**Solar weeding robot for flooded rice paddies**

**Who and why**
- Organic rice growers lose days to hand weeding in the first weeks after planting.
- They need a floating robot that drives itself about the paddy and stirs up the mud, so that cloudy water shades weed seedlings and silt buries their seed.
- Dealers sell it, deliver it and repair it between seasons, with ordinary hand tools.

**What it must do**
- Stir the mud in water 50 to 120 mm deep. The grower sets the depth by hand, without tools, in steps of 15 mm or less.
- Travel at 0.6 m/s at work, and steer and reverse.
- Run 10 hours a day on 20 W, charged by the sun alone.
- Each drive must hold 1.5 N m at whatever turns in the mud, for 5 s, when aground or wound with weed.
- Find its way by satellite and report by mobile network.

**Size and handling**
- At most 1,450 x 1,000 mm, and 400 mm high at any setting, for a small farm truck.
- At most 20 kg. Two people carry it along a bank, or split it by hand into two lighter loads.

**Environment and standards**
- Muddy water, weed, gravel, full sun.
- Battery and electronics protected to IP67.
- 25.2 V battery system, to suit the dealers' test gear.

**Making and cost**
- 500 a year.
- Parts and labour at most 2,000 euros each.
- We build light farm machinery. Tools must pay back within 1,500 robots, and two fitters do all final assembly.

# The design

The shallow end of the brief is the hard one. In 50 mm of water the robot has to float and still leave room for something to turn underneath. At 120 mm the same thing has to reach the mud. So I want a large, flat float and a working part whose height can be set against it.

**Floating in 50 mm of water**

Two long pontoons are the obvious hull. At the brief's full 1,450 x 1,000 mm, and clear of a body 510 mm wide, each is about 225 mm wide, and together they give 0.65 m². At 16.9 kg that means 26 mm of draught. A closed ring of only 1,300 x 900 mm has about 0.8 m² and sinks about 21 mm, a little more for the hollows in its underside. I take the ring.

A one-piece ring needs a mould twice as long. Instead I make two identical halves from one rotational mould, in HDPE with a 2.5 mm wall, and join them with two aluminium plates. At 500 robots a year and the cost aim, this decides the float: one modest tool, 1,000 shots a year. Rotational moulding scatters by about 0.5 %, so the joint plates have slots. The posts at one end can also slide 7 mm either way in their feet: over the 840 mm between posts the scatter is 4.2 mm, and 30 K of sun adds 3.3 mm. With 0.5 mm of play at the other end, that uses up all the travel, so the scatter has to be measured on the first mouldings; shorter lugs on the discs would give more. Under each foot a well ties deck and underside together, so the load doesn't rest on one thin skin.

**Turning in the mud**

A propeller for 50 mm of water is tiny, collects weed and stirs little. I use two helical screws, 90 mm across and 310 mm apart, of opposite hand. They drive, stir, reverse, and steer by a difference of speed, without a rudder. The lead is 313 mm, so 200 rpm gives 0.313 x 200 / 60 = 1.04 m/s before slip. I expect about half to remain.

Each screw is eight polypropylene segments, welded into a row of closed cells. The flights twist 54° in a segment and stand 72° apart, so none hides the next from the end and a plain mould opens along the axis. A square aluminium spine carries the core, with a hardened stainless stub in each end for the seals.

At 1.5 N m a screw can push with at most 2π x 1.5 / 0.313 = 30 N. The motor is a bought 24 V, 30 W brushless unit with a 10:1 gearhead. After the belt it gives 0.73 N m continuously and 1.7 N m at the driver's current limit, for the 5 s until the driver trips. That leaves 0.2 N m for the seals' drag.

**Keeping the motors out of the water**

A motor inside the screw would save the belt, but a 60 mm square gearhead measures over 80 mm across its corners and the core is 62 mm. I put the motors in the hull, 130 mm above the screws, and bring the power down by a T5 belt on two equal pulleys of 16 teeth. At 1.5 N m the belt pulls 1.5 / 0.0127 = 118 N. A 608 bearing takes that and the thrust, behind two lip seals that face the water. At the far end an acetal bush lets the screw grow.

The drive leg is 5 mm 6061-T6, cut by laser, and it slides 1 mm either way to tension the belt. Its worst load is a stone that drives the screw outward, because the end plate then gives no support behind it. At 400 N the section just below the clamped head, 97 mm above the axis, sees 400 x 97 / (44 x 5² / 6) = 212 MPa. That is near the 240 MPa at which 6061-T6 yields.

**A dry hull that carries no drive loads**

A welded aluminium box would need long leak-tight seams, 500 times a year, from a small shop. One moulded tub in glass-filled polypropylene brings walls, ports, ribs and bosses in one shot. Its tool is a large expense, spread over 1,500 robots. Plastic would let the motors wander, though, so an aluminium frame does the work: two pressed end plates of 2 mm and two folded side rails of 1.5 mm. The tub hangs between them on 28 blind spacers with O-rings. No frame screw opens into the hull.

The lid is held by 24 shoulder screws outside the tub's wall. They squeeze a 3 mm foam seal to 1.9 mm. The solar panel sits above it as a roof.

**Setting the depth**

Clamps on smooth posts slip when muddy. I use four posts with 13 cross holes 10 mm apart, sleeves that slide on them, and a spring clip through each. Two rods of 12 x 2 mm tube join the sleeves lengthwise and carry the body. With the clips out, the body lifts off the float. The flights then reach from 5 to 125 mm below the float's underside.

**Power, cables and antennas**

Ten hours at 20 W is 200 Wh, so I buy a 25.2 V, 8 Ah pack, which holds 202 Wh. The panel gives 33 V x 1.8 A = 59 W, or a full charge in three and a half hours of strong sun at best. Pack, boards and drivers sit on one tray that is filled at the bench. The leads for panel, antennas and stop button leave through sealed sockets under a plastic arm at the end away from the motors, and no cable crosses to the float. The arm is cut and bent from ASA sheet, since 500 a year doesn't justify another mould.

The screws turn open below, so the robot needs a stop that can be reached at once. The power switch won't do: it sits in the tub's side, and at the deepest setting the float's rim stands 25 mm above it. So a red latching button, sealed to IP67, stands on a yellow bracket beside the antenna arm, in front of the panel and about 180 mm beyond the screws' ends. One of its contacts opens the supply of the relay's coil, which cuts both drives without the controller. The other tells the controller, which lets them start again only after the power switch has gone off and on. The bracket is 3 mm sheet: a push of 100 N, 20 mm above it, gives 100 x 20 / (44 x 3² / 6) = 30 MPa. Pressed downward, it gives 100 x 165 / 66 = 250 MPa, above the sheet's yield of about 190 MPa, so the bracket still needs folded edges. The power switch and a stop sent by the network cut the drives too.

**Assembly and service**

The fitters hang the frame on the tub, bolt in the motors with their drive legs, add each screw as a finished unit, and close its free end with the idle leg. Belts and covers follow, then tray, antenna arm, stop button, rods, lid and panel. The float is built separately and the body is lowered onto it. A dealer reaches a belt through two screws. The electronics need the panel off (four screws and a plug) and then the 24 lid screws, which is slow; I accept it for an even seal.

**Against the brief**

- *Water 50 to 120 mm, steps of 15 mm or less:* met. The flights reach from under 30 to about 140 mm below the surface, in 10 mm steps without tools. Whether they cloud the water enough is to be tested.
- *0.6 m/s, steering, reversing:* speed missed on paper. I estimate 0.55 m/s at 200 rpm. The motors reach 300 rpm, but not within 20 W. At the same slip 0.6 m/s takes 200 x 0.6 / 0.55 = 218 rpm and up to 20 x (0.6 / 0.55)³ = 26 W. I ask the buyer before release: may it draw that at work, if the panel makes up the difference? Until the answer the drives stay set to 200 rpm. Steering and reversing are to be tested.
- *10 hours on 20 W, from the sun alone:* to be tested. A full pack holds 202 Wh, with almost nothing spare, and the charger stops a little short of full, so a whole day also needs some sun on the panel. The 20 W is an estimate.
- *1.5 N m for 5 s:* not shown yet. On paper 0.77 x 4.3 / 1.8 x 0.95 = 1.7 N m reaches the screw's pulley, but the drag of its four lip seals has to be measured.
- *Satellite and mobile network:* both antennas are fitted; reception is to be tested.
- *Size:* met, at 1,300 x 900 mm and about 340 mm high at the deepest setting, against 1,450 x 1,000 and 400 mm.
- *20 kg, two loads by hand:* met, at 16.9 kg; four clips part body and float.
- *IP67:* to be tested. At the deepest setting the motor openings in the tub are only about 5 mm above still water, behind foam. With the tub's floor 1 m under water, some 1,600 N press on the 1 mm lid; its bending must be worked out first.
- *Mud, weed, gravel and sun:* to be tested.
- *Repair with ordinary hand tools:* met for belts, battery, boards and a screw's bearing. The bearing is pressed on its 8 mm journal by 0.02 mm at most. With 0.3 for the ring's thin wall that grips at 0.02 / 8 x 200,000 x 0.3 = 150 MPa, and at a friction of 0.15 it comes off with 0.15 x 150 x π x 8 x 7 = 4,000 N, well within a small hand puller. A tube on the inner ring and a hammer drive the new one on.
- *25.2 V:* met.
- *500 a year, two fitters:* to be tested on a first batch.
- *2,000 euros and tool payback:* not costed; parts, labour and tools have to be priced before release. The single float mould, the laser-cut legs and the bent arm serve them.

The legs are the weak spot. They are slim, to pass through weed, and have no skid. At 0.55 m/s the robot carries ½ x 16.9 x 0.55² = 2.6 J, about what I estimate a drive leg and its plate can absorb, and over twice what an idle leg can, so a hard hit on a stone can bend one. They need thicker plate or a skid before release. The rods are limber too: with the body hanging in air they sag about 6 mm; how far that lowers the screws afloat is to be measured. The screws turn open below: the red button stops them, but no guard keeps a hand off. One that lets mud and weed through has still to be designed.

design.py (build123d, millimetres) builds the pieces and their assembly, and ends with product, the parts list, where each made piece names the folder of its shop programs. Its other words: bodies: what moves as one, the first standing still; joins: how the copies of a body hold; joints: a tree, each at 0 in the pose drawn; after: joints that move first; holds_by: the pair that keeps a setting, or hand, or load; stops: copies that meet at the end of a range; couples: gears, screws, belts and cables; cables: drawn only; order: each copy with the way it comes from, and how far; show: about six seconds of the product at work; comes_out: pulls right out; bends: pressed aside as the other moves; yearly: how many are made in a year; spec: the ratings, loads, sizes and flows of such a product; drives: what moves each axis; balances: it walks, flies, swims or balances. Part 1 of 3:

FILE: design.py
"""Paddy weeding robot: a ring float, a body hung on four posts, two helical screws and a solar roof.

x runs across, y along the float, z up. End A (-y) has the antennas, end B (+y) the motors.
"""
import math
from functools import cache

from build123d import *


# ---- Axes
SCREW_X, SCREW_Z = 155, 45
BELT_CENTRES = 130
MOTOR_Z = SCREW_Z + BELT_CENTRES
POST_X, POST_Y = 240, 420
ROD_Z = 205
HEIGHT_STEP, HEIGHT_HOLES, HEIGHT_SET = 10, 13, 11  # the clips sit 11 steps above the lowest hole

# ---- Clearance holes and gaskets
M3_CLEAR, M4_CLEAR = 3.4, 4.5
CLINCH_HOLE, CLINCH_SHANK = {3: 4.2, 4: 5.4, 5: 6.4}, 0.9
GASKET_T = 0.5  # metal gasket sheet, sold with a thin coat of foamed nitrile on each face; it takes the screws' full torque
HUG = 0.96  # a soft piece's seat, as a share of what it grips
FOAM_T, FOAM_GAP = 3, 2  # soft closed-cell EPDM (35 kPa at a quarter), free and squeezed, for the joints that are too limber for solid rubber
SHOULDER_D, SHOULDER_THREAD = {3: 4, 4: 5.5}, {3: 4.5, 4: 6}  # DIN 923 M3 and M4: the shoulder sets the foam's squeeze
SHOULDER_CLEAR = {d: shoulder + 0.5 for d, shoulder in SHOULDER_D.items()}
DRAFT = 0.6

# ---- Float
FLOAT_W, FLOAT_L, FLOAT_H = 900, 1300, 70
FLOAT_WALL = 2.5
FLOAT_CORNER, FLOAT_END_CORNER, FLOAT_EDGE, FLOAT_GAP = 90, 45, 30, 4
OPENING_X = 252
OPENING = [(OPENING_X, -165, 50), (275, -200, 40), (275, -265, 30), (208, -265, 36), (188, -295, 25), (132, -295, 25), (108, -268, 40)]  # x, y, corner radius
DECK = [(326, -506, 45), (326, -330, 150), (300, -230, 150), (300, 40, 0)]
DECK_DEPTH, DECK_COVE, DECK_EDGE = 14, 20, 8
RAMP_W, RAMP_START, RAMP_SLOPE, RAMP_COVE = 236, 482, 2.5, 20
GRIP_X, GRIP_Y, GRIP_L, GRIP_CORNER, GRIP_EDGE = 345, 240, 195, 25, 12
GRIP_T, GRIP_Z, GRIP_SLOT_X, GRIP_SLOT, GRIP_ROUND, GRIP_ROOT = 36, 14, 392, (124, 30), 14, 4
VENT_X, VENT_Y = 387, 587
RIM_SCREW_X, RIM_SCREW_Y = 190, 535
INSERT_D, INSERT_L, INSERT_POCKET, AIR_HOLE = 8, 8.5, 10, 3  # M5 inserts, pressed hot into blind pockets, so that the skin stays whole
INSERT_ROUND, INSERT_ROOT = 3, 1.5
CHANNELS_X, CHANNEL_Y, CHANNEL_L, CHANNEL_R, CHANNEL_DEPTH = (-130, 0, 130), 470, 280, 40, 6
# Under each foot a well runs through the float. Its wall ties the deck to a deep rib of the underside, so that the foot stands on both skins.
BEAM_Y, BEAM_L, BEAM_W, BEAM_DEPTH, BEAM_DRAFT, BEAM_ROUND = 462, 295, 50, 26, 10, 6
FOOT_WELL, FOOT_WELL_DRAFT = (92, 16), 5
JOINT_X, JOINT_W, JOINT_L, JOINT_T, JOINT_CORNER = 367, 84, 226, 3, 10
JOINT_HOLES = [(x, y) for x in (-24, 24) for y in (-97, -42, 42, 97)]
# The moulded halves scatter by 0.5 %: the joint plates have slots across, and the posts' discs slide in the feet.
FLOAT_CLEAR, JOINT_SLOT, JOINT_FLANGE = 6, 10, (11.8, 0.9)
BREATHER_D, BREATHER_RISE, BREATHER_BENDS = 6, 3, ((45, 60), (190, 46))  # radius, angle
NIPPLE_H, NIPPLE_SOCKET, NIPPLE_THREAD = 14, 9, 7

# ---- Posts, feet, tees and rods
FOOT_W, FOOT_L, FOOT_T, FOOT_CORNER, FOOT_PITCH, FOOT_SLOT = 100, 120, 1.5, 6, (80, 100), (48, 30)
FOOT_GAP, FOOT_SPACER_D, LINER_T, LINER_HOLE = 6, 10, 0.8, 11  # the disc runs between two liners, with 1.2 of play over its coat
DISC_T, DISC_L, DISC_LUG, DISC_PLAY, DISC_ACROSS, DISC_TRAVEL = 3, 116, 12, 0.5, 2.5, 7
DISC_SIDE_WINDOW, DISC_END_WINDOW, DISC_WEB = (20, 56), (50, 16), 6
POST_D, POST_WALL, POST_H, POST_HOLE = 16, 2, 150, 3.7
POST_TIP_D, POST_TIP_L = 13.5, 4
POST_SINK = FOOT_T + FOOT_GAP - LINER_T
TEE_D, TEE_H, TEE_BORE, TEE_ARM_D, TEE_ARM_L, TEE_FLOOR, TEE_BOLT_Y, TEE_PAD = 22, 30, 16.6, 18, 48, 12, 34, 19
TEE_FLARE_D, TEE_FLARE_H, TEE_MOUTH = 25, 5, 21.5  # the bell mouth finds a post from 4 aside
CLIP_D, CLIP_TIP, CLIP_THROAT = 3.2, 44, 10
ROD_D, ROD_HOLE = 12, 12.2
ROD_WALL = 2
ROD_L = 2 * (POST_Y - TEE_FLOOR)
COLLAR_D, COLLAR_L, COLLAR_BORE, COLLAR_CHAMFER, COLLAR_SCREW = 20, 20, 12.1, 2, 15
FOOT_TOP = ROD_Z - HEIGHT_SET * HEIGHT_STEP - TEE_H / 2
DECK_Z = FOOT_TOP - 2 * FOOT_T - FOOT_GAP
RIM_Z = DECK_Z + DECK_DEPTH
FLOAT_Z = RIM_Z - FLOAT_H

# ---- Tub
TUB_W, TUB_L, TUB_CORNER, TUB_FLOOR_W, TUB_FLOOR_L, TUB_EDGE = 430, 438, 12, 390, 430, 6
TUB_Z, TUB_KNEE, TUB_TOP = 103, 133, 220
TUB_WALL, TUB_FLOOR, LIP_CORNER, LIP_TAPER = 2, 2.2, 20, 0.3
RIB_T, RIB_DEPTH, RIB_TOP = 1, 10, 215
SIDE_RIBS_Y, END_RIB_X, FLOOR_RIB_X = (50, 78, 104, 160), 64, 22
BAR_W, BAR_L, BAR_INSET, BAR_RIB = 10, 80, 3.5, 1.2
BAR_HOLES_Z = (143, 161, 178)
BAR_OFFSET, SIDE_BARS_Y = 42, (-140, 0, 140)
END_BARS_X = [side * SCREW_X + way * BAR_OFFSET for side in (-1, 1) for way in (-1, 1)]
# Blind spacers, pressed into the nut bars, pass the wall and take the frame's screws. No screw bears on plastic: the tub hangs on the spacers, each sealed by an O-ring.
SPACER_D, SPACER_PRESS, SPACER_HEAD, SPACER_TAP, SPACER_DRILL = 7, 0.03, (9.5, 1.5), 10, 12
SPACER_PORT, GLAND_D, GLAND_L, GLAND_BOSS_D, GLAND_PLAY, O_RING = 7.3, 9.4, 2, 13, 0.5, (7, 1.5)
MOTOR_WINDOW = 61
WALL_GASKET = (2 * BAR_OFFSET - GLAND_BOSS_D, 76)
PORT_X, ANTENNA_Z, LAMP_Z = 24, 180, 159  # two rows of fittings under the antenna arm
SMA_HOLE, VENT_HOLE, LAMP_HOLE, SOCKET_HOLE = 6.5, 12.2, 10.2, 10.2
SMA_D, SMA_FRONT, SMA_TAIL, SMA_PLUG_Z, SMA_PLUG_L, SMA_FLANGE = 6.35, 11.5, 13, 6.5, 22, 9.5  # SMA, 1/4-36 UNS, from its flange inside the wall
PLUG_Z, PLUG_THREAD, PLUG_BEND, PLUG_ARM, SOCKET_TAIL, SOCKET_NUT_Z = -3.5, 6.5, 19, 24, 15, -4.5  # M8 connector, A-coded
SWITCH_HOLE, SWITCH_Y, SWITCH_Z, SWITCH_TRAVEL = 19.2, -182, 170, 2.5

# ---- Frame
SHEET_T, SHEET_R = 1.5, 2
PLATE_W, PLATE_H, PLATE_T, PLATE_DEPTH, PLATE_CORNER, PLATE_R, PLATE_Z = 510, 88, 2, 14, 13, 3, 174
PLATE_Y, PLATE_TOP = TUB_L / 2 + FOAM_GAP, PLATE_Z + PLATE_H / 2
PLATE_FACE = PLATE_Y + PLATE_T
BRACE_W = 52  # the plate and its rim run on down behind each leg, and brace it
BRACE_BLEND, BRACE_DEPTH, BRACE_RAMP = 20, 7, 16  # the rim is stretched round the blends, so it ramps down before them and stays low along the brace
BRACE_REACH = BRACE_W / 2 + BRACE_BLEND + PLATE_T  # from the leg's middle to the foot of each ramp
BRACE_Z = 92  # they end above the screws, which go in under them
WINDOW_Z, WINDOW_H, WINDOW_CORNER = 169, 42, 6
PLATE_WINDOWS = [(-78, 48), (0, 82), (78, 48)]  # middle, width
TOOLING_Z, TOOLING_D = 197, 4
RAIL_H, RAIL_DEPTH, RAIL_GAP, RAIL_TAB, RAIL_TAB_H, RAIL_WINDOW_H = 50, 12, 8, 29, 40, 28
RAIL_X, RAIL_Z = TUB_W / 2 + RAIL_GAP, sum(BAR_HOLES_Z[1:]) / 2
TAB_HOLES, TAB_PILOTS, PILOT_HOLE = [(9, -14), (9, 14), (23, 0)], [(9, -6), (9, 6)], 3  # out from the rail and up from its middle, symmetric so that it fits both sides
RAIL_WINDOWS = [(-181, 48), (-78, 80), (-22, 14), (62, 100), (181, 48)]
PANEL_W, PANEL_L, PANEL_T = 530, 665, 3
PANEL_BOX, PANEL_BOX_AT = (60, 40, 12), (78, -282)  # junction box
GUARD_L, GUARD_LIP, GUARD_T = 40, 4.5, 1.2
ROOF_RAIL_L, ROOF_RAIL_W, ROOF_RAIL_H, EAR_W, EAR_Z, EAR_OUT = 655, 25, 11, 14, 188, 9.5
ARM_W, ARM_T, ARM_Z, ARM_L, ARM_TAPER, ARM_ROOT = 80, 4, 205, 212, 22, 19
ARM_STUD_X, ARM_STUD_Z, ARM_HOLE_Y, ARM_HOLE = 22, 197, 90, 12
TONGUE_W, TONGUE_L, TONGUE_ANGLE = 26, 132, 30
PUCK_D, PUCK_H, PUCK_Y, PUCK_PITCH = 62, 17, 168, 30
BLADE = (22, 122, 6)
# The emergency stop stands before the panel's edge, above the float's deck at every setting.
HALT_X, HALT_Z, HALT_W, HALT_T, HALT_L, HALT_H, HALT_ROOT, HALT_PITCH, HALT_HOLE, HALT_DEPTH = -90, 226, 44, 3, 165, 42, 18, 20, 22.3, 30

# ---- Lid
# Its screws stand outside the tub's wall, in the middle of the seal: at the ends in the end plates' rims, at the sides in bosses under the tub's lip.
LID_X, LID_Y, LID_PITCH, LID_SCREWS_A_SIDE, LID_SEAL_W = 222, PLATE_Y + EAR_OUT, 76, 6, 18
LID_T, LID_SKIRT, LID_PLAY, LID_HOLE, LID_SHOULDER = 1, 12, 1.5, 5.2, 6
LID_INSERT_D, LID_INSERT_L, LID_BOSS = 4, 5.7, (9, 8)
LIP = (2 * LID_X + LID_SEAL_W, 2 * LID_Y + LID_SEAL_W)
LID_SEAT_Z = PLATE_TOP - PLATE_T + CLINCH_SHANK  # the shoulders bear on the nuts and inserts, and leave 1.9 of the foam's 3
LID_Z = LID_SEAT_Z + LID_SHOULDER - LID_T
PANEL_PAD, PANEL_PAD_X, PANEL_PAD_Y = (380, 20, 5), 206, 215  # strips over the tub's walls and across its middle keep the panel 3.2 above the screws' heads
PANEL_Z = LID_Z + LID_T + PANEL_PAD[2]

# ---- Drive
GEARHEAD, GEARHEAD_L, MOTOR_D, MOTOR_L, MOTOR_PCD, PILOT_D, PILOT_L, MOTOR_SHAFT_L = 60, 36, 50, 55, 70, 24, 3, 32
LEG_T, LEG_FOOT, LEG_HEAD, IDLE_LEG_W, TENSION = 5, 8, (64, 66), 40, 2  # the lower round end has its centre LEG_FOOT under the screw's axis
LEG_Y = {-1: PLATE_FACE, 1: PLATE_FACE + GASKET_T}  # the drive legs lie on a gasket
MOTOR_Y = PLATE_Y - GASKET_T
WASHER_D, WASHER_T, GASKET_TAIL_W = 9, 0.8, 40
IDLE_STUDS, IDLE_PINS = [(side * 10, up) for up in (54, 110) for side in (-1, 1)], [(0, 76), (0, 117)]  # about the screw's axis, under the cover
LEG_PIN_D, LEG_PIN_L, STUD_L, TIP_CLEAR = 5, 8, 15, 7
BELT_COVER = dict(top=BELT_CENTRES + 1, depth=30, screws=(33, 85))  # top: the centre of the upper round end
IDLE_COVER = dict(top=105, depth=22, screws=(33, 62))
COVER_W, COVER_WALL, COVER_EDGE, COVER_DRAFT, WELL_D, WELL_FLOOR = 36, 2.2, 11, 1, 9.5, 3
COVER_SHOULDER = FOAM_GAP + WELL_FLOOR
# The belt cover's flange has a rebate for its gasket, whose lip stops short of the leg and keeps straw and gravel off the foam.
DRIVE_LEG_W, COVER_SEAL_W, REBATE_PLAY, REBATE_DEPTH = 44, 4, 0.2, 1.7
REBATE_W = COVER_W - 2 * COVER_WALL + 2 * COVER_SEAL_W + 4 * REBATE_PLAY
CASE_VENT, CASE_VENT_HOLE = (10, 0.3), 3  # a membrane high in the cover, above the water at every setting
HOUSING_D, HOUSING_L, CUP_D, CUP_DEPTH = 54, 22.5, 48, 9.5
CUP_DRAIN = 6
SPIGOT_D, SPIGOT_L, SEAT_D, LAND_D, SEAL_SEAT, BEARING_SEAT = 26, 6.5, 22, 19, 4.5, 3.5
HOUSING_SCREWS = [(0, -18.5), (-10, 17), (10, 17)]
HOUSING_TAP, HOUSING_DRILL = 8, 9.5
BEARING_W, SEAL_W, SHIM_T = 7, 4, 2
BUSH_Y, BEARING_Y = [LEG_Y[end] - GASKET_T - BEARING_SEAT for end in (-1, 1)]
BUSH_L, BUSH_DEPTH, BUSH_TAIL_D, BUSH_PRESS, BUSH_BORE = 13.5, 11, 13, 0.08, 10.25  # the bore closes by 0.1 in the housing
BUSH_LEAD = 1  # its mouth leaves room for the stub's cone, as the screw grows by up to 2
STUB_Y, STUB_D, STUB_COLLAR, JOURNAL_D, PULLEY_BORE, FLAT_DEPTH, FLAT_L = 165, 12, (14, 1.5), 8, 8, 0.5, 10
IDLE_JOURNAL_D, IDLE_JOURNAL_L = 10, 8.5
SEAL_LEAD_D, SEAL_LEAD_L = 10.2, 2.5  # DIN 3760: a cone of 20 degrees opens the seals' lips
PLUG_PRESS = 0.03  # s6, in the spine's reamed end
KNURL_L = 8  # a straight knurl, 0.15 high, at the plug's outer end carries the torque; it is drawn plain
JOURNAL_PRESS, PULLEY_PLAY = 0.008, 0.02  # m5, for the bearing's turning ring, which slips over the pulley's seat
GROOVES, GROOVE_W, CIRCLIP_T = {8: 7.6, 12: 11.5, 22: 23}, {8: 0.9, 12: 1.1, 22: 1.1}, {8: 0.8, 12: 1, 22: 1}  # DIN 471 and DIN 472
PULLEY_TEETH, PULLEY_L, PULLEY_HUB_L, PULLEY_FLANGE, PULLEY_FACE, BELT_PITCH, BELT_W = 16, 21, 6, 1.5, 12, 5, 10  # T5
PULLEY_Y = MOTOR_Y + MOTOR_SHAFT_L

# ---- Screws
SCREW_D, CORE_D, STARTS = 2 * SCREW_Z, 62, 5
SEGMENTS, SEGMENT_L, SEGMENT_TWIST, FLIGHT_ROOT, FLIGHT_TIP = 8, 47, 54, 3.6, 3  # lead 313
SEGMENT_WALL, CORE_DRAFT, HUB_CLEAR = 2, 1, 0.5
SPINE, SPINE_BORE, SPINE_L, SPINE_SOCKET, SPINE_REAMED = 16, 11.5, 398, 16.3, 36
NOSE_L, NOSE_D, NOSE_SHOULDER = 16, 45, 9
NOSE_DRAINS, NOSE_DRAIN = 4, (10, 4)  # the welded cells are tight; the one behind each nose drains and is hosed out through these notches
FLIGHTS_END = SEGMENTS * SEGMENT_L / 2
NOSE_END = FLIGHTS_END + NOSE_L
STACK_SPRING_L = 2.5  # takes up the segments' scatter and their growth in the sun

# ---- Tray and electrics
TRAY_T, TRAY_TOP, TRAY_X, TRAY_NARROW_X, TRAY_STEP_Y, TRAY_PLAY = 1.2, 120, 170, 115, 126, 2
TRAY_Y = TUB_L / 2 - BAR_INSET - BAR_W - SPACER_HEAD[1] - TRAY_PLAY  # it is lowered between the spacers' heads
TRAY_Z = TRAY_TOP - TRAY_T
TRAY_SCREWS = [(side * x, y) for side in (-1, 1) for x, y in ((161, -195), (161, 10), (103, 195))]
BOSS_D, BOSS_PILOT = 7, 2.7
BATTERY, BATTERY_Y = (300, 118, 30), -127
BATTERY_PAD = (100, 20, 4)
STOP_W, STOP_H, STOP_PLAY, STOP_RELIEF = 80, 18, 0.5, 3  # the tray's tabs at the battery's ends
TRAY_WINDOWS = [(0, -127, 130, 84), (120, -127, 36, 64), (0, -2, 60, 56), (108, -8, 68, 76), (0, 131, 100, 76)]  # x, y, width, length
STRAP_X, STRAP_W, STRAP_FOOT, STRAP_PAD, STRAP_PLAY = 85, 20, 14, 3, 0.5
STRAP_PITCH = BATTERY[1] + 2 * STRAP_PLAY + STRAP_FOOT + 5
BOX_T, BOX_R, BOX_FOOT, BOX_SCREW = 1, 1.2, 13, 8
CHARGE_BOX, CHARGE_Y, CHARGE_SCREWS_Y, CHARGE_PORT, CHARGE_PORT_Z = (150, 130, 62), 131, (-45, 45), (116, 20), 162
CONTROL_BOX, CONTROL_Y, CONTROL_SCREWS_Y, CONTROL_PORT = (100, 96, 28), -2, (0,), (72, 16)
CABLE_SLIT = 10
DRIVER, DRIVER_X, DRIVER_Y, DRIVER_PITCH, DRIVER_FOOT = (48, 60, 42), 116, 84, 69, 2
BOARD_T, BOARD_HOLE, BOARD_CORNER, STANDOFF_L = 1.6, 3.2, 3, 10
BOARD_Z = TRAY_Z + STANDOFF_L
POWER_BOARD, POWER_HOLES = (130, 106), (118, 94)
CONTROL_BOARD, CONTROL_HOLES = (88, 84), (78, 74)
POWER_SOCKETS = {"panel": (2, 44), "left": (-46, -44), "switch": (-31, -44), "battery": (-12, -44), "link": (16, -44), "right": (46, -44), "stop": (2, -44)}
CONTROL_SOCKETS = {"left": (-22, 32), "link": (0, 32), "right": (22, 32), "lte": (-24, -32), "lamp": (0, -32), "gnss": (24, -32)}

UP = (Align.CENTER, Align.CENTER, Align.MIN)
DOWN = (Align.CENTER, Align.CENTER, Align.MAX)
SIDES = (-1, 1)


# ---------------------------------------------------------------- helpers
def tan(degrees):
    return math.tan(math.radians(degrees))


def outline(corners, z=0):
    """A face through corners (x, y, radius), at height z."""
    with BuildSketch(Plane.XY.offset(z)) as face:
        Polygon(*[corner[:2] for corner in corners], align=None)
        for x, y, radius in corners:
            if radius:
                fillet(face.vertices().sort_by_distance((x, y, 0))[0], radius)
    return face.sketch


def symmetric(half):
    return half + [(-x, y, radius) for x, y, radius in reversed(half)]


def creases(part):
    """The edges at which two faces meet at an angle."""
    faces_at = {}
    for face in part.faces():
        for edge in face.edges():
            faces_at.setdefault(edge, []).append(face)
    return [edge for edge, pair in faces_at.items() if len(pair) == 2 and pair[0].normal_at(edge @ 0.5).get_angle(pair[1].normal_at(edge @ 0.5)) > 5]


def turned(profile):
    """A body of revolution about z from its (radius, z) corners."""
    with BuildPart() as body:
        with BuildSketch(Plane.XZ):
            Polygon(*profile, align=None)
        revolve(axis=Axis.Z)
    return body.part


def ring(outer, inner, length, z=0):
    return turned([(inner / 2, z), (outer / 2, z), (outer / 2, z + length), (inner / 2, z + length)])


def flange(start, end, t, r, *bends):
    """A flange to the right of the edge start-end of a sheet on z = 0 to t. Each bend: (angle, straight length after it); positive folds up."""
    start, end = Vector(start), Vector(end)
    along = (end - start).normalized()
    point, heading, stations = Vector(0, t / 2), 0, []
    for angle, length in bends:
        centre = point + Vector(0, math.copysign(r + t / 2, angle)).rotate(Axis.Z, heading)
        arc = [(centre + (point - centre).rotate(Axis.Z, angle * share), heading + angle * share) for share in (0, 0.5, 1)]
        heading += angle
        point = arc[-1][0] + Vector(length, 0).rotate(Axis.Z, heading)
        stations.append([*arc, (point, heading)])
    with BuildPart() as leg:
        with BuildSketch(Plane(end, x_dir=along.cross(Vector(0, 0, 1)), z_dir=-along)):
            with BuildLine():
                skins = [[[p + Vector(0, side * t / 2).rotate(Axis.Z, h) for p, h in station] for station in stations] for side in SIDES]
                for a, b, c, d in skins[0] + skins[1]:
                    ThreePointArc(a, b, c)
                    Line(c, d)
                Line(skins[0][0][0], skins[1][0][0])
                Line(skins[0][-1][-1], skins[1][-1][-1])
            make_face()
        extrude(amount=(end - start).length)
    return leg.part


def facing(at, z, x=None):
    """A place at a point, with its z axis along z."""
    return Plane(at, x_dir=x or ((0, 1, 0) if z[0] else (1, 0, 0)), z_dir=z).location


def upright(x, y, z, end):
    """A place on the body's end (-1 for A, 1 for B): its z points outward, its y up."""
    return facing((x, end * y, z), (0, end, 0), (-end, 0, 0))


# ---------------------------------------------------------------- float
def foot_beam(inset):
    """The hollow of the rib under a foot, and of its well, larger by inset."""
    def grown(draft):
        return 2 * inset * (1 / math.cos(math.radians(draft)) - tan(draft))

    with BuildPart() as hollow:
        with BuildSketch(Plane.XY.offset(inset)):
            with Locations((0, -BEAM_Y)):
                SlotOverall(BEAM_L + grown(BEAM_DRAFT), BEAM_W + grown(BEAM_DRAFT), rotation=90)
        extrude(amount=BEAM_DEPTH, taper=BEAM_DRAFT)
        fillet(hollow.edges().group_by(Axis.Z)[-1], BEAM_ROUND + inset)
        with BuildSketch(Plane.XY.offset(BEAM_DEPTH + inset)):
            with Locations((0, -POST_Y)):
                SlotOverall(*[size + grown(-FOOT_WELL_DRAFT) for size in FOOT_WELL], rotation=90)
        extrude(amount=FLOAT_H - DECK_DEPTH - BEAM_DEPTH, taper=-FOOT_WELL_DRAFT)
    return hollow.part


def float_skin(inset=0):
    """Half of the float as a solid, smaller all round by inset."""
    end = -FLOAT_GAP / 2
    plan = outline(symmetric([(FLOAT_W / 2, -FLOAT_L / 2, FLOAT_CORNER), (FLOAT_W / 2, end, FLOAT_END_CORNER), (OPENING_X, end, FLOAT_END_CORNER), *OPENING]), inset)
    deck = outline(symmetric(DECK), FLOAT_H - DECK_DEPTH - inset)
    with BuildPart() as recess:
        extrude(offset(deck, inset, mode=Mode.PRIVATE) if inset else deck, amount=FLOAT_H, dir=(0, 0, 1))
        fillet([e for e in recess.edges().group_by(Axis.Z)[0] if e.center().Y < 0], DECK_COVE + inset)
    with BuildPart() as ramp:  # drains the deck into the opening
        with BuildSketch(Plane((0, -RAMP_START, FLOAT_H - DECK_DEPTH), x_dir=(1, 0, 0), z_dir=(0, -1, tan(RAMP_SLOPE)))):
            with Locations((0, FLOAT_H / 2)):
                RectangleRounded(RAMP_W + 2 * RAMP_COVE + 2 * inset, FLOAT_H + 2 * inset, RAMP_COVE + inset)
        extrude(amount=-RAMP_START / 2)
    with BuildPart() as grip:
        with BuildSketch(Plane.XY.offset(GRIP_Z + inset)):
            with Locations(((FLOAT_W / 2 + GRIP_X) / 2 - GRIP_ROUND - 1, -GRIP_Y)):
                Rectangle(FLOAT_W / 2 - GRIP_X + 2 * GRIP_ROUND - 2 * inset, GRIP_L + 4 * GRIP_ROUND)
            with Locations((GRIP_SLOT_X, -GRIP_Y)):
                SlotOverall(GRIP_SLOT[0] + 2 * inset, GRIP_SLOT[1] + 2 * inset, rotation=90, mode=Mode.SUBTRACT)
        extrude(amount=GRIP_T - 2 * inset)
        rims = grip.edges().group_by(Axis.Z)
        fillet([e for e in rims[0] + rims[-1] if e.center().X > GRIP_X and abs(e.center().Y + GRIP_Y) < GRIP_L / 2], GRIP_ROUND - inset)
    with BuildPart() as channel:  # stiffens the underside
        Cylinder(CHANNEL_R + inset, CHANNEL_L + 2 * inset, rotation=(90, 0, 0))
        fillet(channel.edges().filter_by(GeomType.CIRCLE), CHANNEL_R - CHANNEL_DEPTH + inset)
    with BuildPart() as skin:
        extrude(offset(plan, -inset, mode=Mode.PRIVATE) if inset else plan, amount=FLOAT_H - 2 * inset, dir=(0, 0, 1))
        rims = skin.edges().group_by(Axis.Z)
        fillet(rims[0] + rims[-1], FLOAT_EDGE - inset)
        add(recess.part, mode=Mode.SUBTRACT)
        fillet(creases(skin.part), DECK_EDGE - inset)
        with BuildSketch():
            with Locations(*[(side * FLOAT_W / 2, -GRIP_Y) for side in SIDES]):
                RectangleRounded(FLOAT_W - 2 * GRIP_X + 2 * inset, GRIP_L + 2 * inset, GRIP_CORNER + inset)
        extrude(amount=FLOAT_H + 1, mode=Mode.SUBTRACT)
        fillet([e for e in creases(skin.part) if abs(e.center().X) > GRIP_X - GRIP_EDGE], GRIP_EDGE - inset)
        add(ramp.part, mode=Mode.SUBTRACT)
        add(grip.part)
        add(grip.part.mirror(Plane.YZ))
        fillet([e for e in creases(skin.part) if abs(e.center().X) > GRIP_X - GRIP_EDGE], GRIP_ROOT + inset)
        with Locations(*[(side * POST_X, 0, 0) for side in SIDES]):
            add(foot_beam(inset), mode=Mode.SUBTRACT)
        fillet([e for e in creases(skin.part) if abs(abs(e.center().X) - POST_X) < BEAM_W], BEAM_ROUND - inset)
        with Locations(*[(x, -CHANNEL_Y, CHANNEL_DEPTH - CHANNEL_R) for x in CHANNELS_X]):
            add(channel.part, mode=Mode.SUBTRACT)
    return skin.part


FOOT_HOLES = [(i * FOOT_PITCH[0] / 2, j * FOOT_PITCH[1] / 2) for i in SIDES for j in SIDES]
# Inserts in one half: x, y, and the height of the face above the float's underside
NUTS_FOOT = [(side * POST_X + x, y - POST_Y, FLOAT_H - DECK_DEPTH) for side in SIDES for x, y in FOOT_HOLES]
NUTS_JOINT = [(side * JOINT_X + x, y, FLOAT_H) for side in SIDES for x, y in JOINT_HOLES if y < 0]
NUTS_RIM = [(-RIM_SCREW_X, -RIM_SCREW_Y, FLOAT_H), (RIM_SCREW_X, -RIM_SCREW_Y, FLOAT_H), (-VENT_X, -VENT_Y, FLOAT_H)]
NUT_VENT = (VENT_X, -VENT_Y, FLOAT_H)
FLOAT_HOLES = [*NUTS_FOOT, *NUTS_JOINT, *NUTS_RIM, NUT_VENT]


def float_mould(inset=0):
    """The float with a blind pocket for each insert."""
    with BuildPart() as pocket:
        Cylinder(INSERT_D / 2 + inset, 2 * (INSERT_POCKET + inset))
        if inset:
            fillet(pocket.edges().filter_by(GeomType.CIRCLE), INSERT_ROUND)
    with BuildPart() as body:
        add(float_skin(inset))
        with Locations(*FLOAT_HOLES):
            add(pocket.part, mode=Mode.SUBTRACT)
        if inset:  # the melt rounds each pocket's root
            roots = body.edges().filter_by(GeomType.CIRCLE).filter_by(lambda e: abs(e.radius - INSERT_D / 2 - inset) < 0.01)
            fillet([e for e in roots if any(abs(e.arc_center.Z - z + inset) < 0.01 for z in (FLOAT_H, FLOAT_H - DECK_DEPTH))], INSERT_ROOT)
    return body.part


def make_float_half():
    with BuildPart() as half:
        add(float_mould())
        add(float_mould(FLOAT_WALL), mode=Mode.SUBTRACT)
        with Locations(NUT_VENT):  # the only opening: it breathes here, and can be poured out
            Cylinder(AIR_HOLE / 2, 2 * INSERT_POCKET, align=DOWN, mode=Mode.SUBTRACT)
    return half.part


def make_joint_plate():
    with BuildPart() as plate:
        with BuildSketch():
            RectangleRounded(JOINT_W, JOINT_L, JOINT_CORNER)
            with Locations(*JOINT_HOLES):
                SlotOverall(JOINT_SLOT, FLOAT_CLEAR, mode=Mode.SUBTRACT)
            Circle(CLINCH_HOLE[5] / 2, mode=Mode.SUBTRACT)  # a spare fixing point, like those on the rim
        extrude(amount=JOINT_T)
    return plate.part


def make_foot_base():
    with BuildPart() as plate:
        with BuildSketch():
            RectangleRounded(FOOT_W, FOOT_L, FOOT_CORNER)
            with Locations(*FOOT_HOLES):
                Circle(FLOAT_CLEAR / 2, mode=Mode.SUBTRACT)
        extrude(amount=FOOT_T)
    return plate.part


def make_foot_cover():
    with BuildPart() as plate:
        add(make_foot_base())
        with BuildSketch():  # the post and its tee have room in this slot
            SlotOverall(*FOOT_SLOT, rotation=90)
        extrude(amount=FOOT_T, mode=Mode.SUBTRACT)
    return plate.part


def make_foot_liner():
    """One lies under the disc and one over it, so that it slides freely and keeps its coat. The spacers hold them."""
    with BuildPart() as liner:
        with BuildSketch():
            RectangleRounded(FOOT_W - 2, FOOT_L - 2, FOOT_CORNER)
            SlotOverall(*FOOT_SLOT, rotation=90, mode=Mode.SUBTRACT)
            with Locations(*FOOT_HOLES):
                Circle(LINER_HOLE / 2, mode=Mode.SUBTRACT)
        extrude(amount=LINER_T)
    return liner.part


def disc(travel):
    """The plate under a post. It slides across between the foot's four spacers, which keep it from turning; its lugs meet them after travel along y."""
    width, lug_l = FOOT_PITCH[0] - FOOT_SPACER_D - 2 * DISC_ACROSS, FOOT_PITCH[1] - FOOT_SPACER_D - 2 * travel
    with BuildPart() as plate:
        with BuildSketch() as face:
            Rectangle(width, DISC_L)
            Rectangle(width + 2 * DISC_LUG, lug_l)
            fillet(face.vertices(), 1.5)
            Circle(POST_D / 2 + 0.1, mode=Mode.SUBTRACT)
            with Locations(*[(side * ((width - DISC_SIDE_WINDOW[0]) / 2 + DISC_LUG - DISC_WEB), 0) for side in SIDES]):
                RectangleRounded(*DISC_SIDE_WINDOW, 4, mode=Mode.SUBTRACT)
            with Locations(*[(0, end * ((DISC_L - DISC_END_WINDOW[1]) / 2 - DISC_WEB)) for end in SIDES]):
                RectangleRounded(*DISC_END_WINDOW, 4, mode=Mode.SUBTRACT)
        extrude(amount=DISC_T)
    return plate.part


def make_locating_disc():
    """At end A: it passes the screws' thrust to the float."""
    return disc(DISC_PLAY)


def make_post_disc():
    """At end B: it takes up the halves' scatter of 4.2, and slides as the float grows in the sun, by 3.3 in 30 K."""
    return disc(DISC_TRAVEL)


POST_HOLES_Z = [TEE_H / 2 + k * HEIGHT_STEP for k in range(HEIGHT_HOLES)]


def make_post():
    with BuildPart() as post:
        add(ring(POST_D, POST_D - 2 * POST_WALL, POST_H + POST_SINK, -POST_SINK))
        add(turned([(POST_TIP_D / 2, POST_H), (POST_D / 2, POST_H - POST_TIP_L), (POST_D / 2, POST_H)]), mode=Mode.SUBTRACT)  # lead-in for the tee
        with Locations(*[(0, 0, z) for z in POST_HOLES_Z]):
            Cylinder(POST_HOLE / 2, 2 * POST_D, rotation=(0, 90, 0), mode=Mode.SUBTRACT)
    return post.part


def tee_bore():
    mouth = TEE_BORE / 2 + TEE_H / 2 * tan(DRAFT)
    return turned([(0, -TEE_H / 2), (TEE_MOUTH / 2, -TEE_H / 2), (mouth, TEE_FLARE_H - TEE_H / 2), (TEE_BORE / 2, 0), (mouth, TEE_H / 2 - 0.5), (mouth + 0.5, TEE_H / 2), (0, TEE_H / 2)])


def tee_socket():
    floor = ROD_HOLE / 2 + 0.02
    mouth = floor + (TEE_ARM_L - TEE_FLOOR) * tan(DRAFT)
    return Rot(-90, 0, 0) * turned([(0, TEE_FLOOR - 1), (floor - 1.5, TEE_FLOOR), (floor, TEE_FLOOR), (mouth, TEE_ARM_L - 0.5), (mouth + 0.5, TEE_ARM_L), (0, TEE_ARM_L)])


def make_tee():
    """The sleeve slides on a post; the arm, along y, takes a rod."""
    with BuildPart() as tee:
        Cylinder(TEE_D / 2, TEE_H)
        with Locations((0, 0, -TEE_H / 2)):
            Cylinder(TEE_FLARE_D / 2, TEE_FLARE_H, align=UP)
        with BuildSketch(Plane.XZ):
            Circle(TEE_ARM_D / 2)
        extrude(amount=-TEE_ARM_L)
        with Locations((0, TEE_BOLT_Y, 0)):
            Cylinder(M4_CLEAR, TEE_PAD, rotation=(0, 90, 0))  # seats for the bolt's head and nut
            Cylinder(M4_CLEAR / 2, 2 * TEE_D, rotation=(0, 90, 0), mode=Mode.SUBTRACT)
        add([tee_bore(), tee_socket()], mode=Mode.SUBTRACT)
        Cylinder(POST_HOLE / 2, 2 * TEE_D, rotation=(0, 90, 0), mode=Mode.SUBTRACT)
    return tee.part


def make_rod():
    with BuildPart() as rod:
        add(ring(ROD_D, ROD_D - 2 * ROD_WALL, ROD_L, -ROD_L / 2))
        with Locations(*[(0, 0, end * (POST_Y - TEE_BOLT_Y)) for end in SIDES]):
            Cylinder(M4_CLEAR / 2, 2 * ROD_D, rotation=(0, 90, 0), mode=Mode.SUBTRACT)
    return rod.part


def make_collar():
    with BuildPart() as collar:
        add(ring(COLLAR_D, COLLAR_BORE, COLLAR_L))
        rims = collar.edges().filter_by(GeomType.CIRCLE).group_by(SortBy.RADIUS)
        chamfer(rims[-1], COLLAR_CHAMFER)
        chamfer(collar.edges().filter_by(GeomType.CIRCLE).group_by(SortBy.RADIUS)[0], 0.5)
        with Locations(facing((0, 0, COLLAR_SCREW), (1, 0, 0))):
            Cylinder(2, COLLAR_D, align=UP, mode=Mode.SUBTRACT)  # M4
    return collar.part


# ---------------------------------------------------------------- tub
def wall_at(z):
    """The tub's wall is upright outside and has its draft inside."""
    return TUB_WALL + (TUB_TOP - z) * tan(DRAFT)


def tub_section(z, inset, width=TUB_W, length=TUB_L):
    with BuildSketch(Plane.XY.offset(z - TUB_Z)) as section:
        RectangleRounded(width - 2 * inset, length - 2 * inset, TUB_CORNER - inset)
    return section.sketch


def tub_body(share):
    """The tub's outside (share 0), its room (1), or what lies between them."""
    floor = TUB_Z + share * TUB_FLOOR
    with BuildPart() as body:
        loft([tub_section(floor, share * wall_at(floor), TUB_FLOOR_W + share * TUB_FLOOR, TUB_FLOOR_L), *[tub_section(z, share * wall_at(z)) for z in (TUB_KNEE + share, TUB_TOP)]], ruled=True)
        fillet(body.edges().group_by(Axis.Z)[0], TUB_EDGE - share * TUB_FLOOR)
    return body.part


def rib(length, top):
    """An upright rib along x from the level of the tub's underside up to top, with draft."""
    with BuildPart() as blade:
        with BuildSketch(Plane.XY.offset(top - TUB_Z)):
            Rectangle(length, RIB_T)
        extrude(amount=TUB_Z - top, taper=-DRAFT)
    return blade.part


MOTOR_SCREWS = [(i * MOTOR_PCD / 8 ** 0.5, j * MOTOR_PCD / 8 ** 0.5) for i in SIDES for j in SIDES]
END_SCREWS = [(x, z) for x in END_BARS_X for z in BAR_HOLES_Z[::2]]
SIDE_SCREWS = [(y, z) for y in SIDE_BARS_Y for z in BAR_HOLES_Z[1:]]
FITTINGS = {  # in the wall of end A: x, z, hole
    "lte": (-PORT_X, ANTENNA_Z, SMA_HOLE), "gnss": (PORT_X, ANTENNA_Z, SMA_HOLE),
    "vent": (0, ANTENNA_Z, VENT_HOLE), "lamp": (0, LAMP_Z, LAMP_HOLE), "panel": (PORT_X, LAMP_Z, SOCKET_HOLE), "stop": (-PORT_X, LAMP_Z, SOCKET_HOLE)}

# Where the spacers pass the wall: the place on its outside, and the distance from there to the frame
END_PORTS = [upright(x, TUB_L / 2, z, end) for end in SIDES for x, z in END_SCREWS]
SIDE_PORTS = [facing((side * TUB_W / 2, y, z), (side, 0, 0)) for side in SIDES for y, z in SIDE_SCREWS]
SPACER_PORTS = [(place, FOAM_GAP) for place in END_PORTS] + [(place, RAIL_GAP) for place in SIDE_PORTS]


def gland(gap):
    """The hole for a spacer and the seat of its O-ring, from the wall's outside."""
    r, seat, face = SPACER_PORT / 2, GLAND_D / 2, gap - GLAND_PLAY
    return turned([(0, -BAR_INSET), (r, -BAR_INSET), (r, face - GLAND_L), (seat, face - GLAND_L), (seat, face - 0.3), (seat + 0.3, face), (0, face)])


def tub_gussets():
    """The end ribs run on below the plates."""
    with BuildPart() as gussets:
        with BuildSketch(Plane.XY.offset(TUB_KNEE - TUB_Z)):
            with Locations(*[(side * END_RIB_X, 0) for side in SIDES]):
                Rectangle(2, TUB_L)
        extrude(amount=TUB_Z + TUB_EDGE - TUB_KNEE, taper=DRAFT)
    return gussets.part


LID_ROW = [(k - (LID_SCREWS_A_SIDE - 1) / 2) * LID_PITCH for k in range(LID_SCREWS_A_SIDE)]
LID_NUTS = [(x, end * LID_Y) for end in SIDES for x in LID_ROW]
LID_INSERTS = [(side * LID_X, y) for side in SIDES for y in LID_ROW]
LID_SCREWS = LID_NUTS + LID_INSERTS


def lip_section(z):
    with BuildSketch(Plane.XY.offset(z - TUB_Z)) as section:
        RectangleRounded(*LIP, LIP_CORNER)
    return section.sketch


def lid_boss():
    """Under the lip, about an insert; it runs back along -x into the wall, and has its draft that way."""
    (width, height), reach = LID_BOSS, LID_X - TUB_W / 2 + 1
    with BuildPart() as boss:
        with BuildSketch(Plane.YZ.offset(-reach)):
            with Locations((0, 1)):
                Rectangle(width, height + 1, align=(Align.CENTER, Align.MAX))
        extrude(amount=reach + LID_INSERT_D, taper=DRAFT)
        fillet(boss.edges().group_by(Axis.X)[-1].filter_by(Axis.Z), LID_INSERT_D)
    return boss.part


def lid_holes():
    """Through the lip for the screws' shoulders, and on through each boss for its insert, so that no water stands in them."""
    with BuildPart() as holes:
        with Locations(*[(x, y, LID_SEAT_Z - TUB_Z) for x, y in LID_SCREWS]):
            Cylinder(LID_HOLE / 2, TUB_TOP - LID_SEAT_Z, align=UP)
        with Locations(*[(x, y, LID_SEAT_Z - TUB_Z) for x, y in LID_INSERTS]):
            Cylinder(LID_INSERT_D / 2, LID_BOSS[1], align=DOWN)
    return holes.part


def make_tub():
    with BuildPart() as ribs:
        with Locations(*[(side * (TUB_W / 2 - RIB_DEPTH / 2), end * y, 0) for side in SIDES for end in SIDES for y in SIDE_RIBS_Y]):
            add(rib(RIB_DEPTH + TUB_WALL, RIB_TOP))
        with Locations(*[(side * END_RIB_X, end * (TUB_L / 2 - RIB_DEPTH / 2), 0) for side in SIDES for end in SIDES]):
            add(rib(RIB_DEPTH + TUB_WALL, RIB_TOP), rotation=(0, 0, 90))
        with Locations(*[(side * FLOOR_RIB_X, 0, 0) for side in SIDES]):  # these carry the tray
            add(rib(TUB_L, TRAY_Z), rotation=(0, 0, 90))
        with Locations(*[(x + side * (BAR_W - BAR_RIB) / 2, TUB_L / 2, 0) for x in END_BARS_X for side in SIDES]):  # these bear on the nut bars of end B, against the wall gaskets
            Box(BAR_RIB, BAR_INSET, RIB_TOP - TUB_Z, align=(Align.CENTER, Align.MAX, Align.MIN))
        add(tub_body(0.5), mode=Mode.INTERSECT)
    with BuildPart() as tub:
        add([tub_body(0), tub_gussets()])
        for gap in (FOAM_GAP, RAIL_GAP):
            with Locations(*[Pos(0, 0, -TUB_Z) * place * Pos(0, 0, -1) for place, to in SPACER_PORTS if to == gap]):
                Cone(GLAND_BOSS_D / 2, GLAND_BOSS_D / 2 - gap * tan(2 * DRAFT), 1 + gap - GLAND_PLAY, align=UP)
        loft([tub_section(PLATE_TOP, 1), lip_section(PLATE_TOP + LIP_TAPER), lip_section(TUB_TOP)], ruled=True)  # at the ends the lip lies on the plates' rims
        with Locations(*[Location((x, y, PLATE_TOP - TUB_Z), (0, 0, 180 * (x < 0))) for x, y in LID_INSERTS]):
            add(lid_boss())
        add(lid_holes(), mode=Mode.SUBTRACT)
        add(tub_body(1), mode=Mode.SUBTRACT)
        add(ribs.part)
        boss = TRAY_Z - TUB_Z - TUB_FLOOR
        with Locations(*[(x, y, TUB_FLOOR) for x, y in TRAY_SCREWS]):
            Cone(BOSS_D / 2 + boss * tan(DRAFT), BOSS_D / 2, boss, align=UP)
            Cone(BOSS_PILOT / 2 - boss * tan(DRAFT), BOSS_PILOT / 2, boss, align=UP, mode=Mode.SUBTRACT)
        with Locations(*[upright(side * END_RIB_X, TUB_L / 2, WINDOW_Z - TUB_Z, end) for side in SIDES for end in SIDES]):
            Box(2, WINDOW_H - 4, FOAM_GAP + 1, align=UP)  # ribs in the end plates' windows
        add([Pos(0, 0, -TUB_Z) * place * gland(gap) for place, gap in SPACER_PORTS], mode=Mode.SUBTRACT)
        ports = [(upright(x, TUB_L / 2, z - TUB_Z, -1), d) for x, z, d in FITTINGS.values()]
        ports += [(facing((-TUB_W / 2, SWITCH_Y, SWITCH_Z - TUB_Z), (-1, 0, 0)), SWITCH_HOLE)]
        for size in sorted({d for _, d in ports}):
            with Locations(*[place for place, d in ports if d == size]):
                Cylinder(size / 2, 8, mode=Mode.SUBTRACT)
        with BuildSketch(*[Plane(upright(side * SCREW_X, TUB_L / 2, MOTOR_Z - TUB_Z, 1)) for side in SIDES]):  # the gearheads reach the end plate through these
            RectangleRounded(MOTOR_WINDOW, MOTOR_WINDOW, 4)
        extrude(amount=4, both=True, mode=Mode.SUBTRACT)
    return tub.part


def make_nut_bar():
    with BuildPart() as bar:
        Box(BAR_W, BAR_W, BAR_L, align=DOWN)
        with Locations(*[(0, 0, z - RIB_TOP) for z in BAR_HOLES_Z]):
            Cylinder(SPACER_D / 2, 2 * BAR_W, rotation=(0, 90, 0), mode=Mode.SUBTRACT)  # H7
    return bar.part


def spacer_length(gap):
    return BAR_W + BAR_INSET + gap


def blind_spacer(gap):
    """Its end, on z = 0, bears the frame; its head lies behind the nut bar."""
    r, head, length = (SPACER_D + SPACER_PRESS) / 2, SPACER_HEAD[0] / 2, spacer_length(gap)
    with BuildPart() as spacer:
        add(turned([(0, 0), (r - 0.2, 0), (r, -0.5), (r, -length), (head, -length), (head, -length - SPACER_HEAD[1]), (0, -length - SPACER_HEAD[1])]))
        Cylinder(2, SPACER_TAP, align=DOWN, mode=Mode.SUBTRACT)  # M4
        Cylinder(1.65, SPACER_DRILL, align=DOWN, mode=Mode.SUBTRACT)
    return spacer.part


def make_plate_spacer():
    return blind_spacer(FOAM_GAP)


def make_rail_spacer():
    return blind_spacer(RAIL_GAP)


def make_wall_gasket():
    """A self-adhesive foam frame on the end plate, round a motor's window."""
    with BuildPart() as gasket:
        with BuildSketch():
            RectangleRounded(*WALL_GASKET, 6)
            RectangleRounded(MOTOR_WINDOW, MOTOR_WINDOW, 4, mode=Mode.SUBTRACT)
        extrude(amount=FOAM_T)
    return gasket.part


def make_gearhead_gasket():
    """Between gearhead and end plate; it seals the motor's screws, and shuts the belt's case off from the tub."""
    with BuildPart() as gasket:
        with BuildSketch():
            RectangleRounded(GEARHEAD, GEARHEAD, 4)
            Circle(PILOT_D / 2 + 0.25, mode=Mode.SUBTRACT)
            with Locations(*MOTOR_SCREWS):
                Circle(M4_CLEAR / 2, mode=Mode.SUBTRACT)
        extrude(amount=GASKET_T)
    return gasket.part


def make_motor_gasket():
    """Between end plate and drive leg; it seals the belt's case, and its tail beds the leg on the plate's brace."""
    with BuildPart() as gasket:
        add(make_gearhead_gasket())
        with BuildSketch():
            with Locations((0, -PILOT_D)):
                RectangleRounded(GASKET_TAIL_W, MOTOR_Z - PILOT_D - BRACE_Z, 4, align=(Align.CENTER, Align.MAX))
            with Locations((0, BELT_COVER["screws"][1] - BELT_CENTRES)):
                Circle(TIP_CLEAR / 2, mode=Mode.SUBTRACT)
        extrude(amount=GASKET_T)
    return gasket.part


def make_lid():
    """Its skirts keep it flat between the screws, and shed rain. They stop short of the end plates and the collars."""
    x, y = [size / 2 + LID_PLAY - LID_T for size in LIP]
    skirt, end_skirt = (-90, LID_SKIRT - 2 * LID_T), POST_X - COLLAR_D / 2 - LID_PLAY
    with BuildPart() as lid:
        with BuildSketch():
            RectangleRounded(2 * x, 2 * y, 2)
            with Locations(*LID_SCREWS):
                Circle(LID_HOLE / 2, mode=Mode.SUBTRACT)
        extrude(amount=LID_T)
        for way in SIDES:
            add(flange((way * x, -way * (PLATE_Y - 2)), (way * x, way * (PLATE_Y - 2)), LID_T, LID_T, skirt))
            add(flange((way * end_skirt, way * y), (-way * end_skirt, way * y), LID_T, LID_T, skirt))
    return lid.part


def make_lid_seal():
    """Self-adhesive, on the lid. Inside the screws' holes it runs round unbroken."""
    with BuildPart() as seal:
        with BuildSketch():
            RectangleRounded(*LIP, LIP_CORNER)
            RectangleRounded(*[size - 2 * LID_SEAL_W for size in LIP], 5, mode=Mode.SUBTRACT)
            with Locations(*LID_SCREWS):
                Circle(SHOULDER_CLEAR[3] / 2, mode=Mode.SUBTRACT)
        extrude(amount=FOAM_T)
    return seal.part


def foam_pad(length, width, thickness):
    with BuildPart() as pad:
        with BuildSketch():
            RectangleRounded(width, length, 3)
        extrude(amount=thickness)
    return pad.part


def make_battery_pad():
    return foam_pad(*BATTERY_PAD)


def make_panel_pad():
    return foam_pad(*PANEL_PAD)


# ---------------------------------------------------------------- frame
TAB_SCREWS = [(side * (RAIL_X + out), RAIL_Z + up) for side in SIDES for out, up in TAB_HOLES]
LEG_PINS = [(side * SCREW_X + x, SCREW_Z + up) for side in SIDES for x, up in IDLE_PINS]
STUDS = [(side * SCREW_X + x, SCREW_Z + up) for side in SIDES for x, up in IDLE_STUDS] + [(side * ARM_STUD_X, ARM_STUD_Z) for side in SIDES]
STUDS += [(HALT_X + side * HALT_PITCH / 2, ARM_STUD_Z) for side in SIDES]

def plate_holes(end):
    """The round holes of an end plate: x, height in the robot, diameter."""
    holes = [(x, z, M4_CLEAR) for x, z in END_SCREWS + TAB_SCREWS]
    holes += [(x, TOOLING_Z, TOOLING_D) for x in END_BARS_X] + [(side * POST_X, ROD_Z, ROD_HOLE) for side in SIDES]
    holes += [(side * (RAIL_X + out), RAIL_Z + up, PILOT_HOLE) for side in SIDES for out, up in TAB_PILOTS]
    holes += [(side * SCREW_X, SCREW_Z + (IDLE_COVER if end < 0 else BELT_COVER)["screws"][1], TIP_CLEAR) for side in SIDES]  # for the tip of the cover's upper screw
    if end < 0:
        return holes + [(x, z, 4) for x, z in STUDS] + [(x, z, LEG_PIN_D) for x, z in LEG_PINS]
    for side in SIDES:
        holes += [(side * SCREW_X + x, MOTOR_Z + z, M4_CLEAR) for x, z in MOTOR_SCREWS]
        holes += [(side * SCREW_X, MOTOR_Z, PILOT_D + 0.2)]
    return holes


def plate_outline(grow, low, z=0):
    """An end plate's outline about its middle, larger by grow, with its braces down to the height low in the robot."""
    x, y, brace = PLATE_W / 2 + grow, PLATE_H / 2 + grow, BRACE_W / 2 + grow
    corner, blend = PLATE_CORNER + grow, BRACE_BLEND - grow
    return outline(symmetric([
        (SCREW_X - brace, -y, blend), (SCREW_X - brace, low - PLATE_Z, 0), (SCREW_X + brace, low - PLATE_Z, 0), (SCREW_X + brace, -y, blend), (x, -y, corner), (x, y, corner)]), z)


def plate_pan(inset, depth, low=BRACE_Z):
    """The end plate's pan as a solid, smaller by inset. The braces are open at their ends."""
    with BuildPart() as pan:
        extrude(plate_outline(-inset, low, inset), amount=depth - inset, dir=(0, 0, 1))
        fillet(pan.edges().group_by(Axis.Z)[0].filter_by(lambda e: e.center().Y > low - PLATE_Z + 1), PLATE_R + PLATE_T - inset)
    return pan.part


def plate_windows():
    with BuildSketch() as windows:
        for x, width in PLATE_WINDOWS:
            with Locations((x, WINDOW_Z - PLATE_Z)):
                RectangleRounded(width, WINDOW_H, WINDOW_CORNER)
    return windows.sketch


def end_plate(end):
    with BuildPart() as plate:
        add(plate_pan(0, PLATE_DEPTH))
        add(plate_pan(PLATE_T, PLATE_DEPTH), mode=Mode.SUBTRACT)
        with BuildSketch(Plane.XZ):  # the rim is low about each brace
            ramp = [(BRACE_REACH, BRACE_DEPTH), (BRACE_REACH + BRACE_RAMP, PLATE_DEPTH)]
            with Locations(*[(side * SCREW_X, 0) for side in SIDES]):
                Polygon(*ramp, *[(-x, z) for x, z in reversed(ramp)], align=None)
        extrude(amount=PLATE_Z - BRACE_Z, mode=Mode.SUBTRACT)
        with BuildSketch():
            add(plate_windows())
            for x, z, d in plate_holes(end):
                with Locations((x, z - PLATE_Z)):
                    Circle(d / 2)
        extrude(amount=PLATE_DEPTH, mode=Mode.SUBTRACT)
        with Locations((0, EAR_Z - PLATE_Z, EAR_OUT)):
            Cylinder(CLINCH_HOLE[3] / 2, 2 * PLATE_W, rotation=(0, 90, 0), mode=Mode.SUBTRACT)
        with Locations(*[(x, PLATE_H / 2, EAR_OUT) for x in LID_ROW]):
            Cylinder(CLINCH_HOLE[3] / 2, 3 * PLATE_T, rotation=(90, 0, 0), mode=Mode.SUBTRACT)
    return plate.part


def make_antenna_end_plate():
    return end_plate(-1)


def make_motor_end_plate():
    return end_plate(1)


def make_side_rail():
    """A channel along x with a tab at each end; z points away from the tub."""
    bend = SHEET_R + SHEET_T
    x, y, tab = PLATE_Y - bend, RAIL_H / 2 - bend, RAIL_TAB_H / 2
    with BuildPart() as rail:
        with BuildSketch():
            Rectangle(2 * x - 4, 2 * y)
            Rectangle(2 * x, RAIL_TAB_H)
            for middle, width in RAIL_WINDOWS:
                with Locations((middle, 0)):
                    RectangleRounded(width, RAIL_WINDOW_H, 3, mode=Mode.SUBTRACT)
            with Locations(*[(along, z - RAIL_Z) for along, z in SIDE_SCREWS]):
                Circle(M4_CLEAR / 2, mode=Mode.SUBTRACT)
        extrude(amount=SHEET_T)
        for way in SIDES:
            add(flange((way * (x - 2), way * y), (-way * (x - 2), way * y), SHEET_T, SHEET_R, (90, RAIL_DEPTH - bend)))
            add(flange((way * x, -way * tab), (way * x, way * tab), SHEET_T, SHEET_R, (90, RAIL_TAB - bend)))
        with Locations(*[(0, up, out) for out, up in TAB_HOLES]):
            Cylinder(CLINCH_HOLE[4] / 2, 3 * PLATE_Y, rotation=(0, 90, 0), mode=Mode.SUBTRACT)
    return rail.part


def make_roof_rail():
    """An angle along y under the panel's edge; its ears are screwed to the end plates."""
    bend, top = SHEET_R + SHEET_T, PANEL_Z - SHEET_T
    with BuildPart() as rail:
        with BuildSketch():
            Rectangle(ROOF_RAIL_W - bend, ROOF_RAIL_L, align=(Align.MAX, Align.CENTER))
        extrude(amount=SHEET_T)
        add(flange((0, -ROOF_RAIL_L / 2), (0, ROOF_RAIL_L / 2), SHEET_T, SHEET_R, (-90, ROOF_RAIL_H - bend)))
        with BuildSketch(Plane.YZ.offset(SHEET_R)):
            with Locations(*[(end * (PLATE_Y + EAR_OUT), EAR_Z - top) for end in SIDES]):
                Rectangle(EAR_W, top - EAR_Z - bend, align=(Align.CENTER, Align.MIN))
                Circle(EAR_W / 2)
                Circle(M3_CLEAR / 2, mode=Mode.SUBTRACT)
        extrude(amount=SHEET_T)
    return rail.part


def guard_body(out, z0, z1, lip=GUARD_LIP):
    """An angle round the panel's corner, which lies at the origin and points toward -y; out is its stand beyond the panel's edges."""
    with BuildPart() as angle:
        with BuildSketch(Plane.XY.offset(z0).rotated((0, 0, 45))):
            add(outline([(-out, -out, 2 + out), (GUARD_L, -out, 0), (GUARD_L, lip, 0), (lip, lip, 1), (lip, GUARD_L, 0), (-out, GUARD_L, 0)]))
        extrude(amount=z1 - z0)
    return angle.part


def make_corner_guard():
    with BuildPart() as guard:
        add(guard_body(GUARD_T, -GUARD_T, PANEL_T + GUARD_T))
        add(guard_body(0, 0, PANEL_T), mode=Mode.SUBTRACT)
    return guard.part


def make_stop_bracket():
    """Its root lies against the end plate at y = 0; its far end is folded up and holds the button."""
    x, bend = HALT_W / 2, 2 * HALT_T
    with BuildPart() as bracket:
        with BuildSketch():
            with Locations((0, -HALT_L / 2)):
                Rectangle(HALT_W, HALT_L - 2 * bend)
        extrude(amount=HALT_T)
        add(flange((x, -bend), (-x, -bend), HALT_T, HALT_T, (-90, HALT_ROOT - bend)))
        add(flange((-x, bend - HALT_L), (x, bend - HALT_L), HALT_T, HALT_T, (90, HALT_H - bend)))
        with Locations(*[(side * HALT_PITCH / 2, 0, ARM_STUD_Z - ARM_Z) for side in SIDES]):
            Cylinder(M4_CLEAR / 2, 3 * HALT_T, rotation=(90, 0, 0), mode=Mode.SUBTRACT)
        with Locations((0, -HALT_L, HALT_Z - ARM_Z)):
            Cylinder(HALT_HOLE / 2, 3 * HALT_T, rotation=(90, 0, 0), mode=Mode.SUBTRACT)
    return bracket.part


def make_antenna_arm():
    """Plastic, which leaves the antennas in tune and gives way to a knock. Its root lies against the end plate at y = 0."""
    x, bend = ARM_W / 2, 2 * ARM_T
    with BuildPart() as arm:
        with BuildSketch():
            half = [(x, -bend), (x, ARM_TAPER - ARM_L), (TONGUE_W / 2, 3 - ARM_L), (TONGUE_W / 2, -ARM_L)]
            Polygon(*[(-u, v) for u, v in half], *reversed(half), align=None)
            with Locations(*[(side * PORT_X, -ARM_HOLE_Y) for side in SIDES]):  # the antenna leads and their plugs go through here
                Circle(ARM_HOLE / 2, mode=Mode.SUBTRACT)
            with Locations(*[(side * PUCK_PITCH / 2, -PUCK_Y) for side in SIDES]):
                Circle(M3_CLEAR / 2, mode=Mode.SUBTRACT)
        extrude(amount=ARM_T)
        add(flange((x, -bend), (-x, -bend), ARM_T, ARM_T, (-90, ARM_ROOT - bend)))
        add(flange((-TONGUE_W / 2, -ARM_L), (TONGUE_W / 2, -ARM_L), ARM_T, ARM_T, (TONGUE_ANGLE, TONGUE_L)))
        with Locations(*[(side * ARM_STUD_X, 0, ARM_STUD_Z - ARM_Z) for side in SIDES]):
            Cylinder(M4_CLEAR / 2, 3 * ARM_T, rotation=(90, 0, 0), mode=Mode.SUBTRACT)
    return arm.part


# ---------------------------------------------------------------- legs
def leg_outline(top, width, z=0):
    """The round-ended outline of a leg or its cover, about the screw's axis."""
    with BuildSketch(Plane.XY.offset(z)) as face:
        with Locations((0, (top - LEG_FOOT) / 2)):
            SlotCenterToCenter(top + LEG_FOOT, width, rotation=90)
    return face.sketch


def leg_plate(cover, width):
    with BuildPart() as leg:
        with BuildSketch():
            add(leg_outline(cover["top"], width))
            Circle(SPIGOT_D / 2 + 0.1, mode=Mode.SUBTRACT)
            with Locations(*HOUSING_SCREWS):
                Circle(M4_CLEAR / 2, mode=Mode.SUBTRACT)
            with Locations(*[(0, y) for y in cover["screws"]]):
                Circle(2, mode=Mode.SUBTRACT)  # M4
        extrude(amount=LEG_T)
    return leg.part


def make_drive_leg():
    with BuildPart() as leg:
        with BuildSketch():
            with Locations((0, BELT_CENTRES)):
                RectangleRounded(*LEG_HEAD, 5)
        extrude(amount=LEG_T)
        add(leg_plate(BELT_COVER, DRIVE_LEG_W))
        with BuildSketch():  # the leg slides on these slots to tension the belt
            with Locations((0, BELT_CENTRES)):
                SlotCenterToCenter(TENSION, PILOT_D + 0.5, rotation=90)
                with Locations(*MOTOR_SCREWS):
                    SlotCenterToCenter(TENSION, M4_CLEAR, rotation=90)
        extrude(amount=LEG_T, mode=Mode.SUBTRACT)
    return leg.part
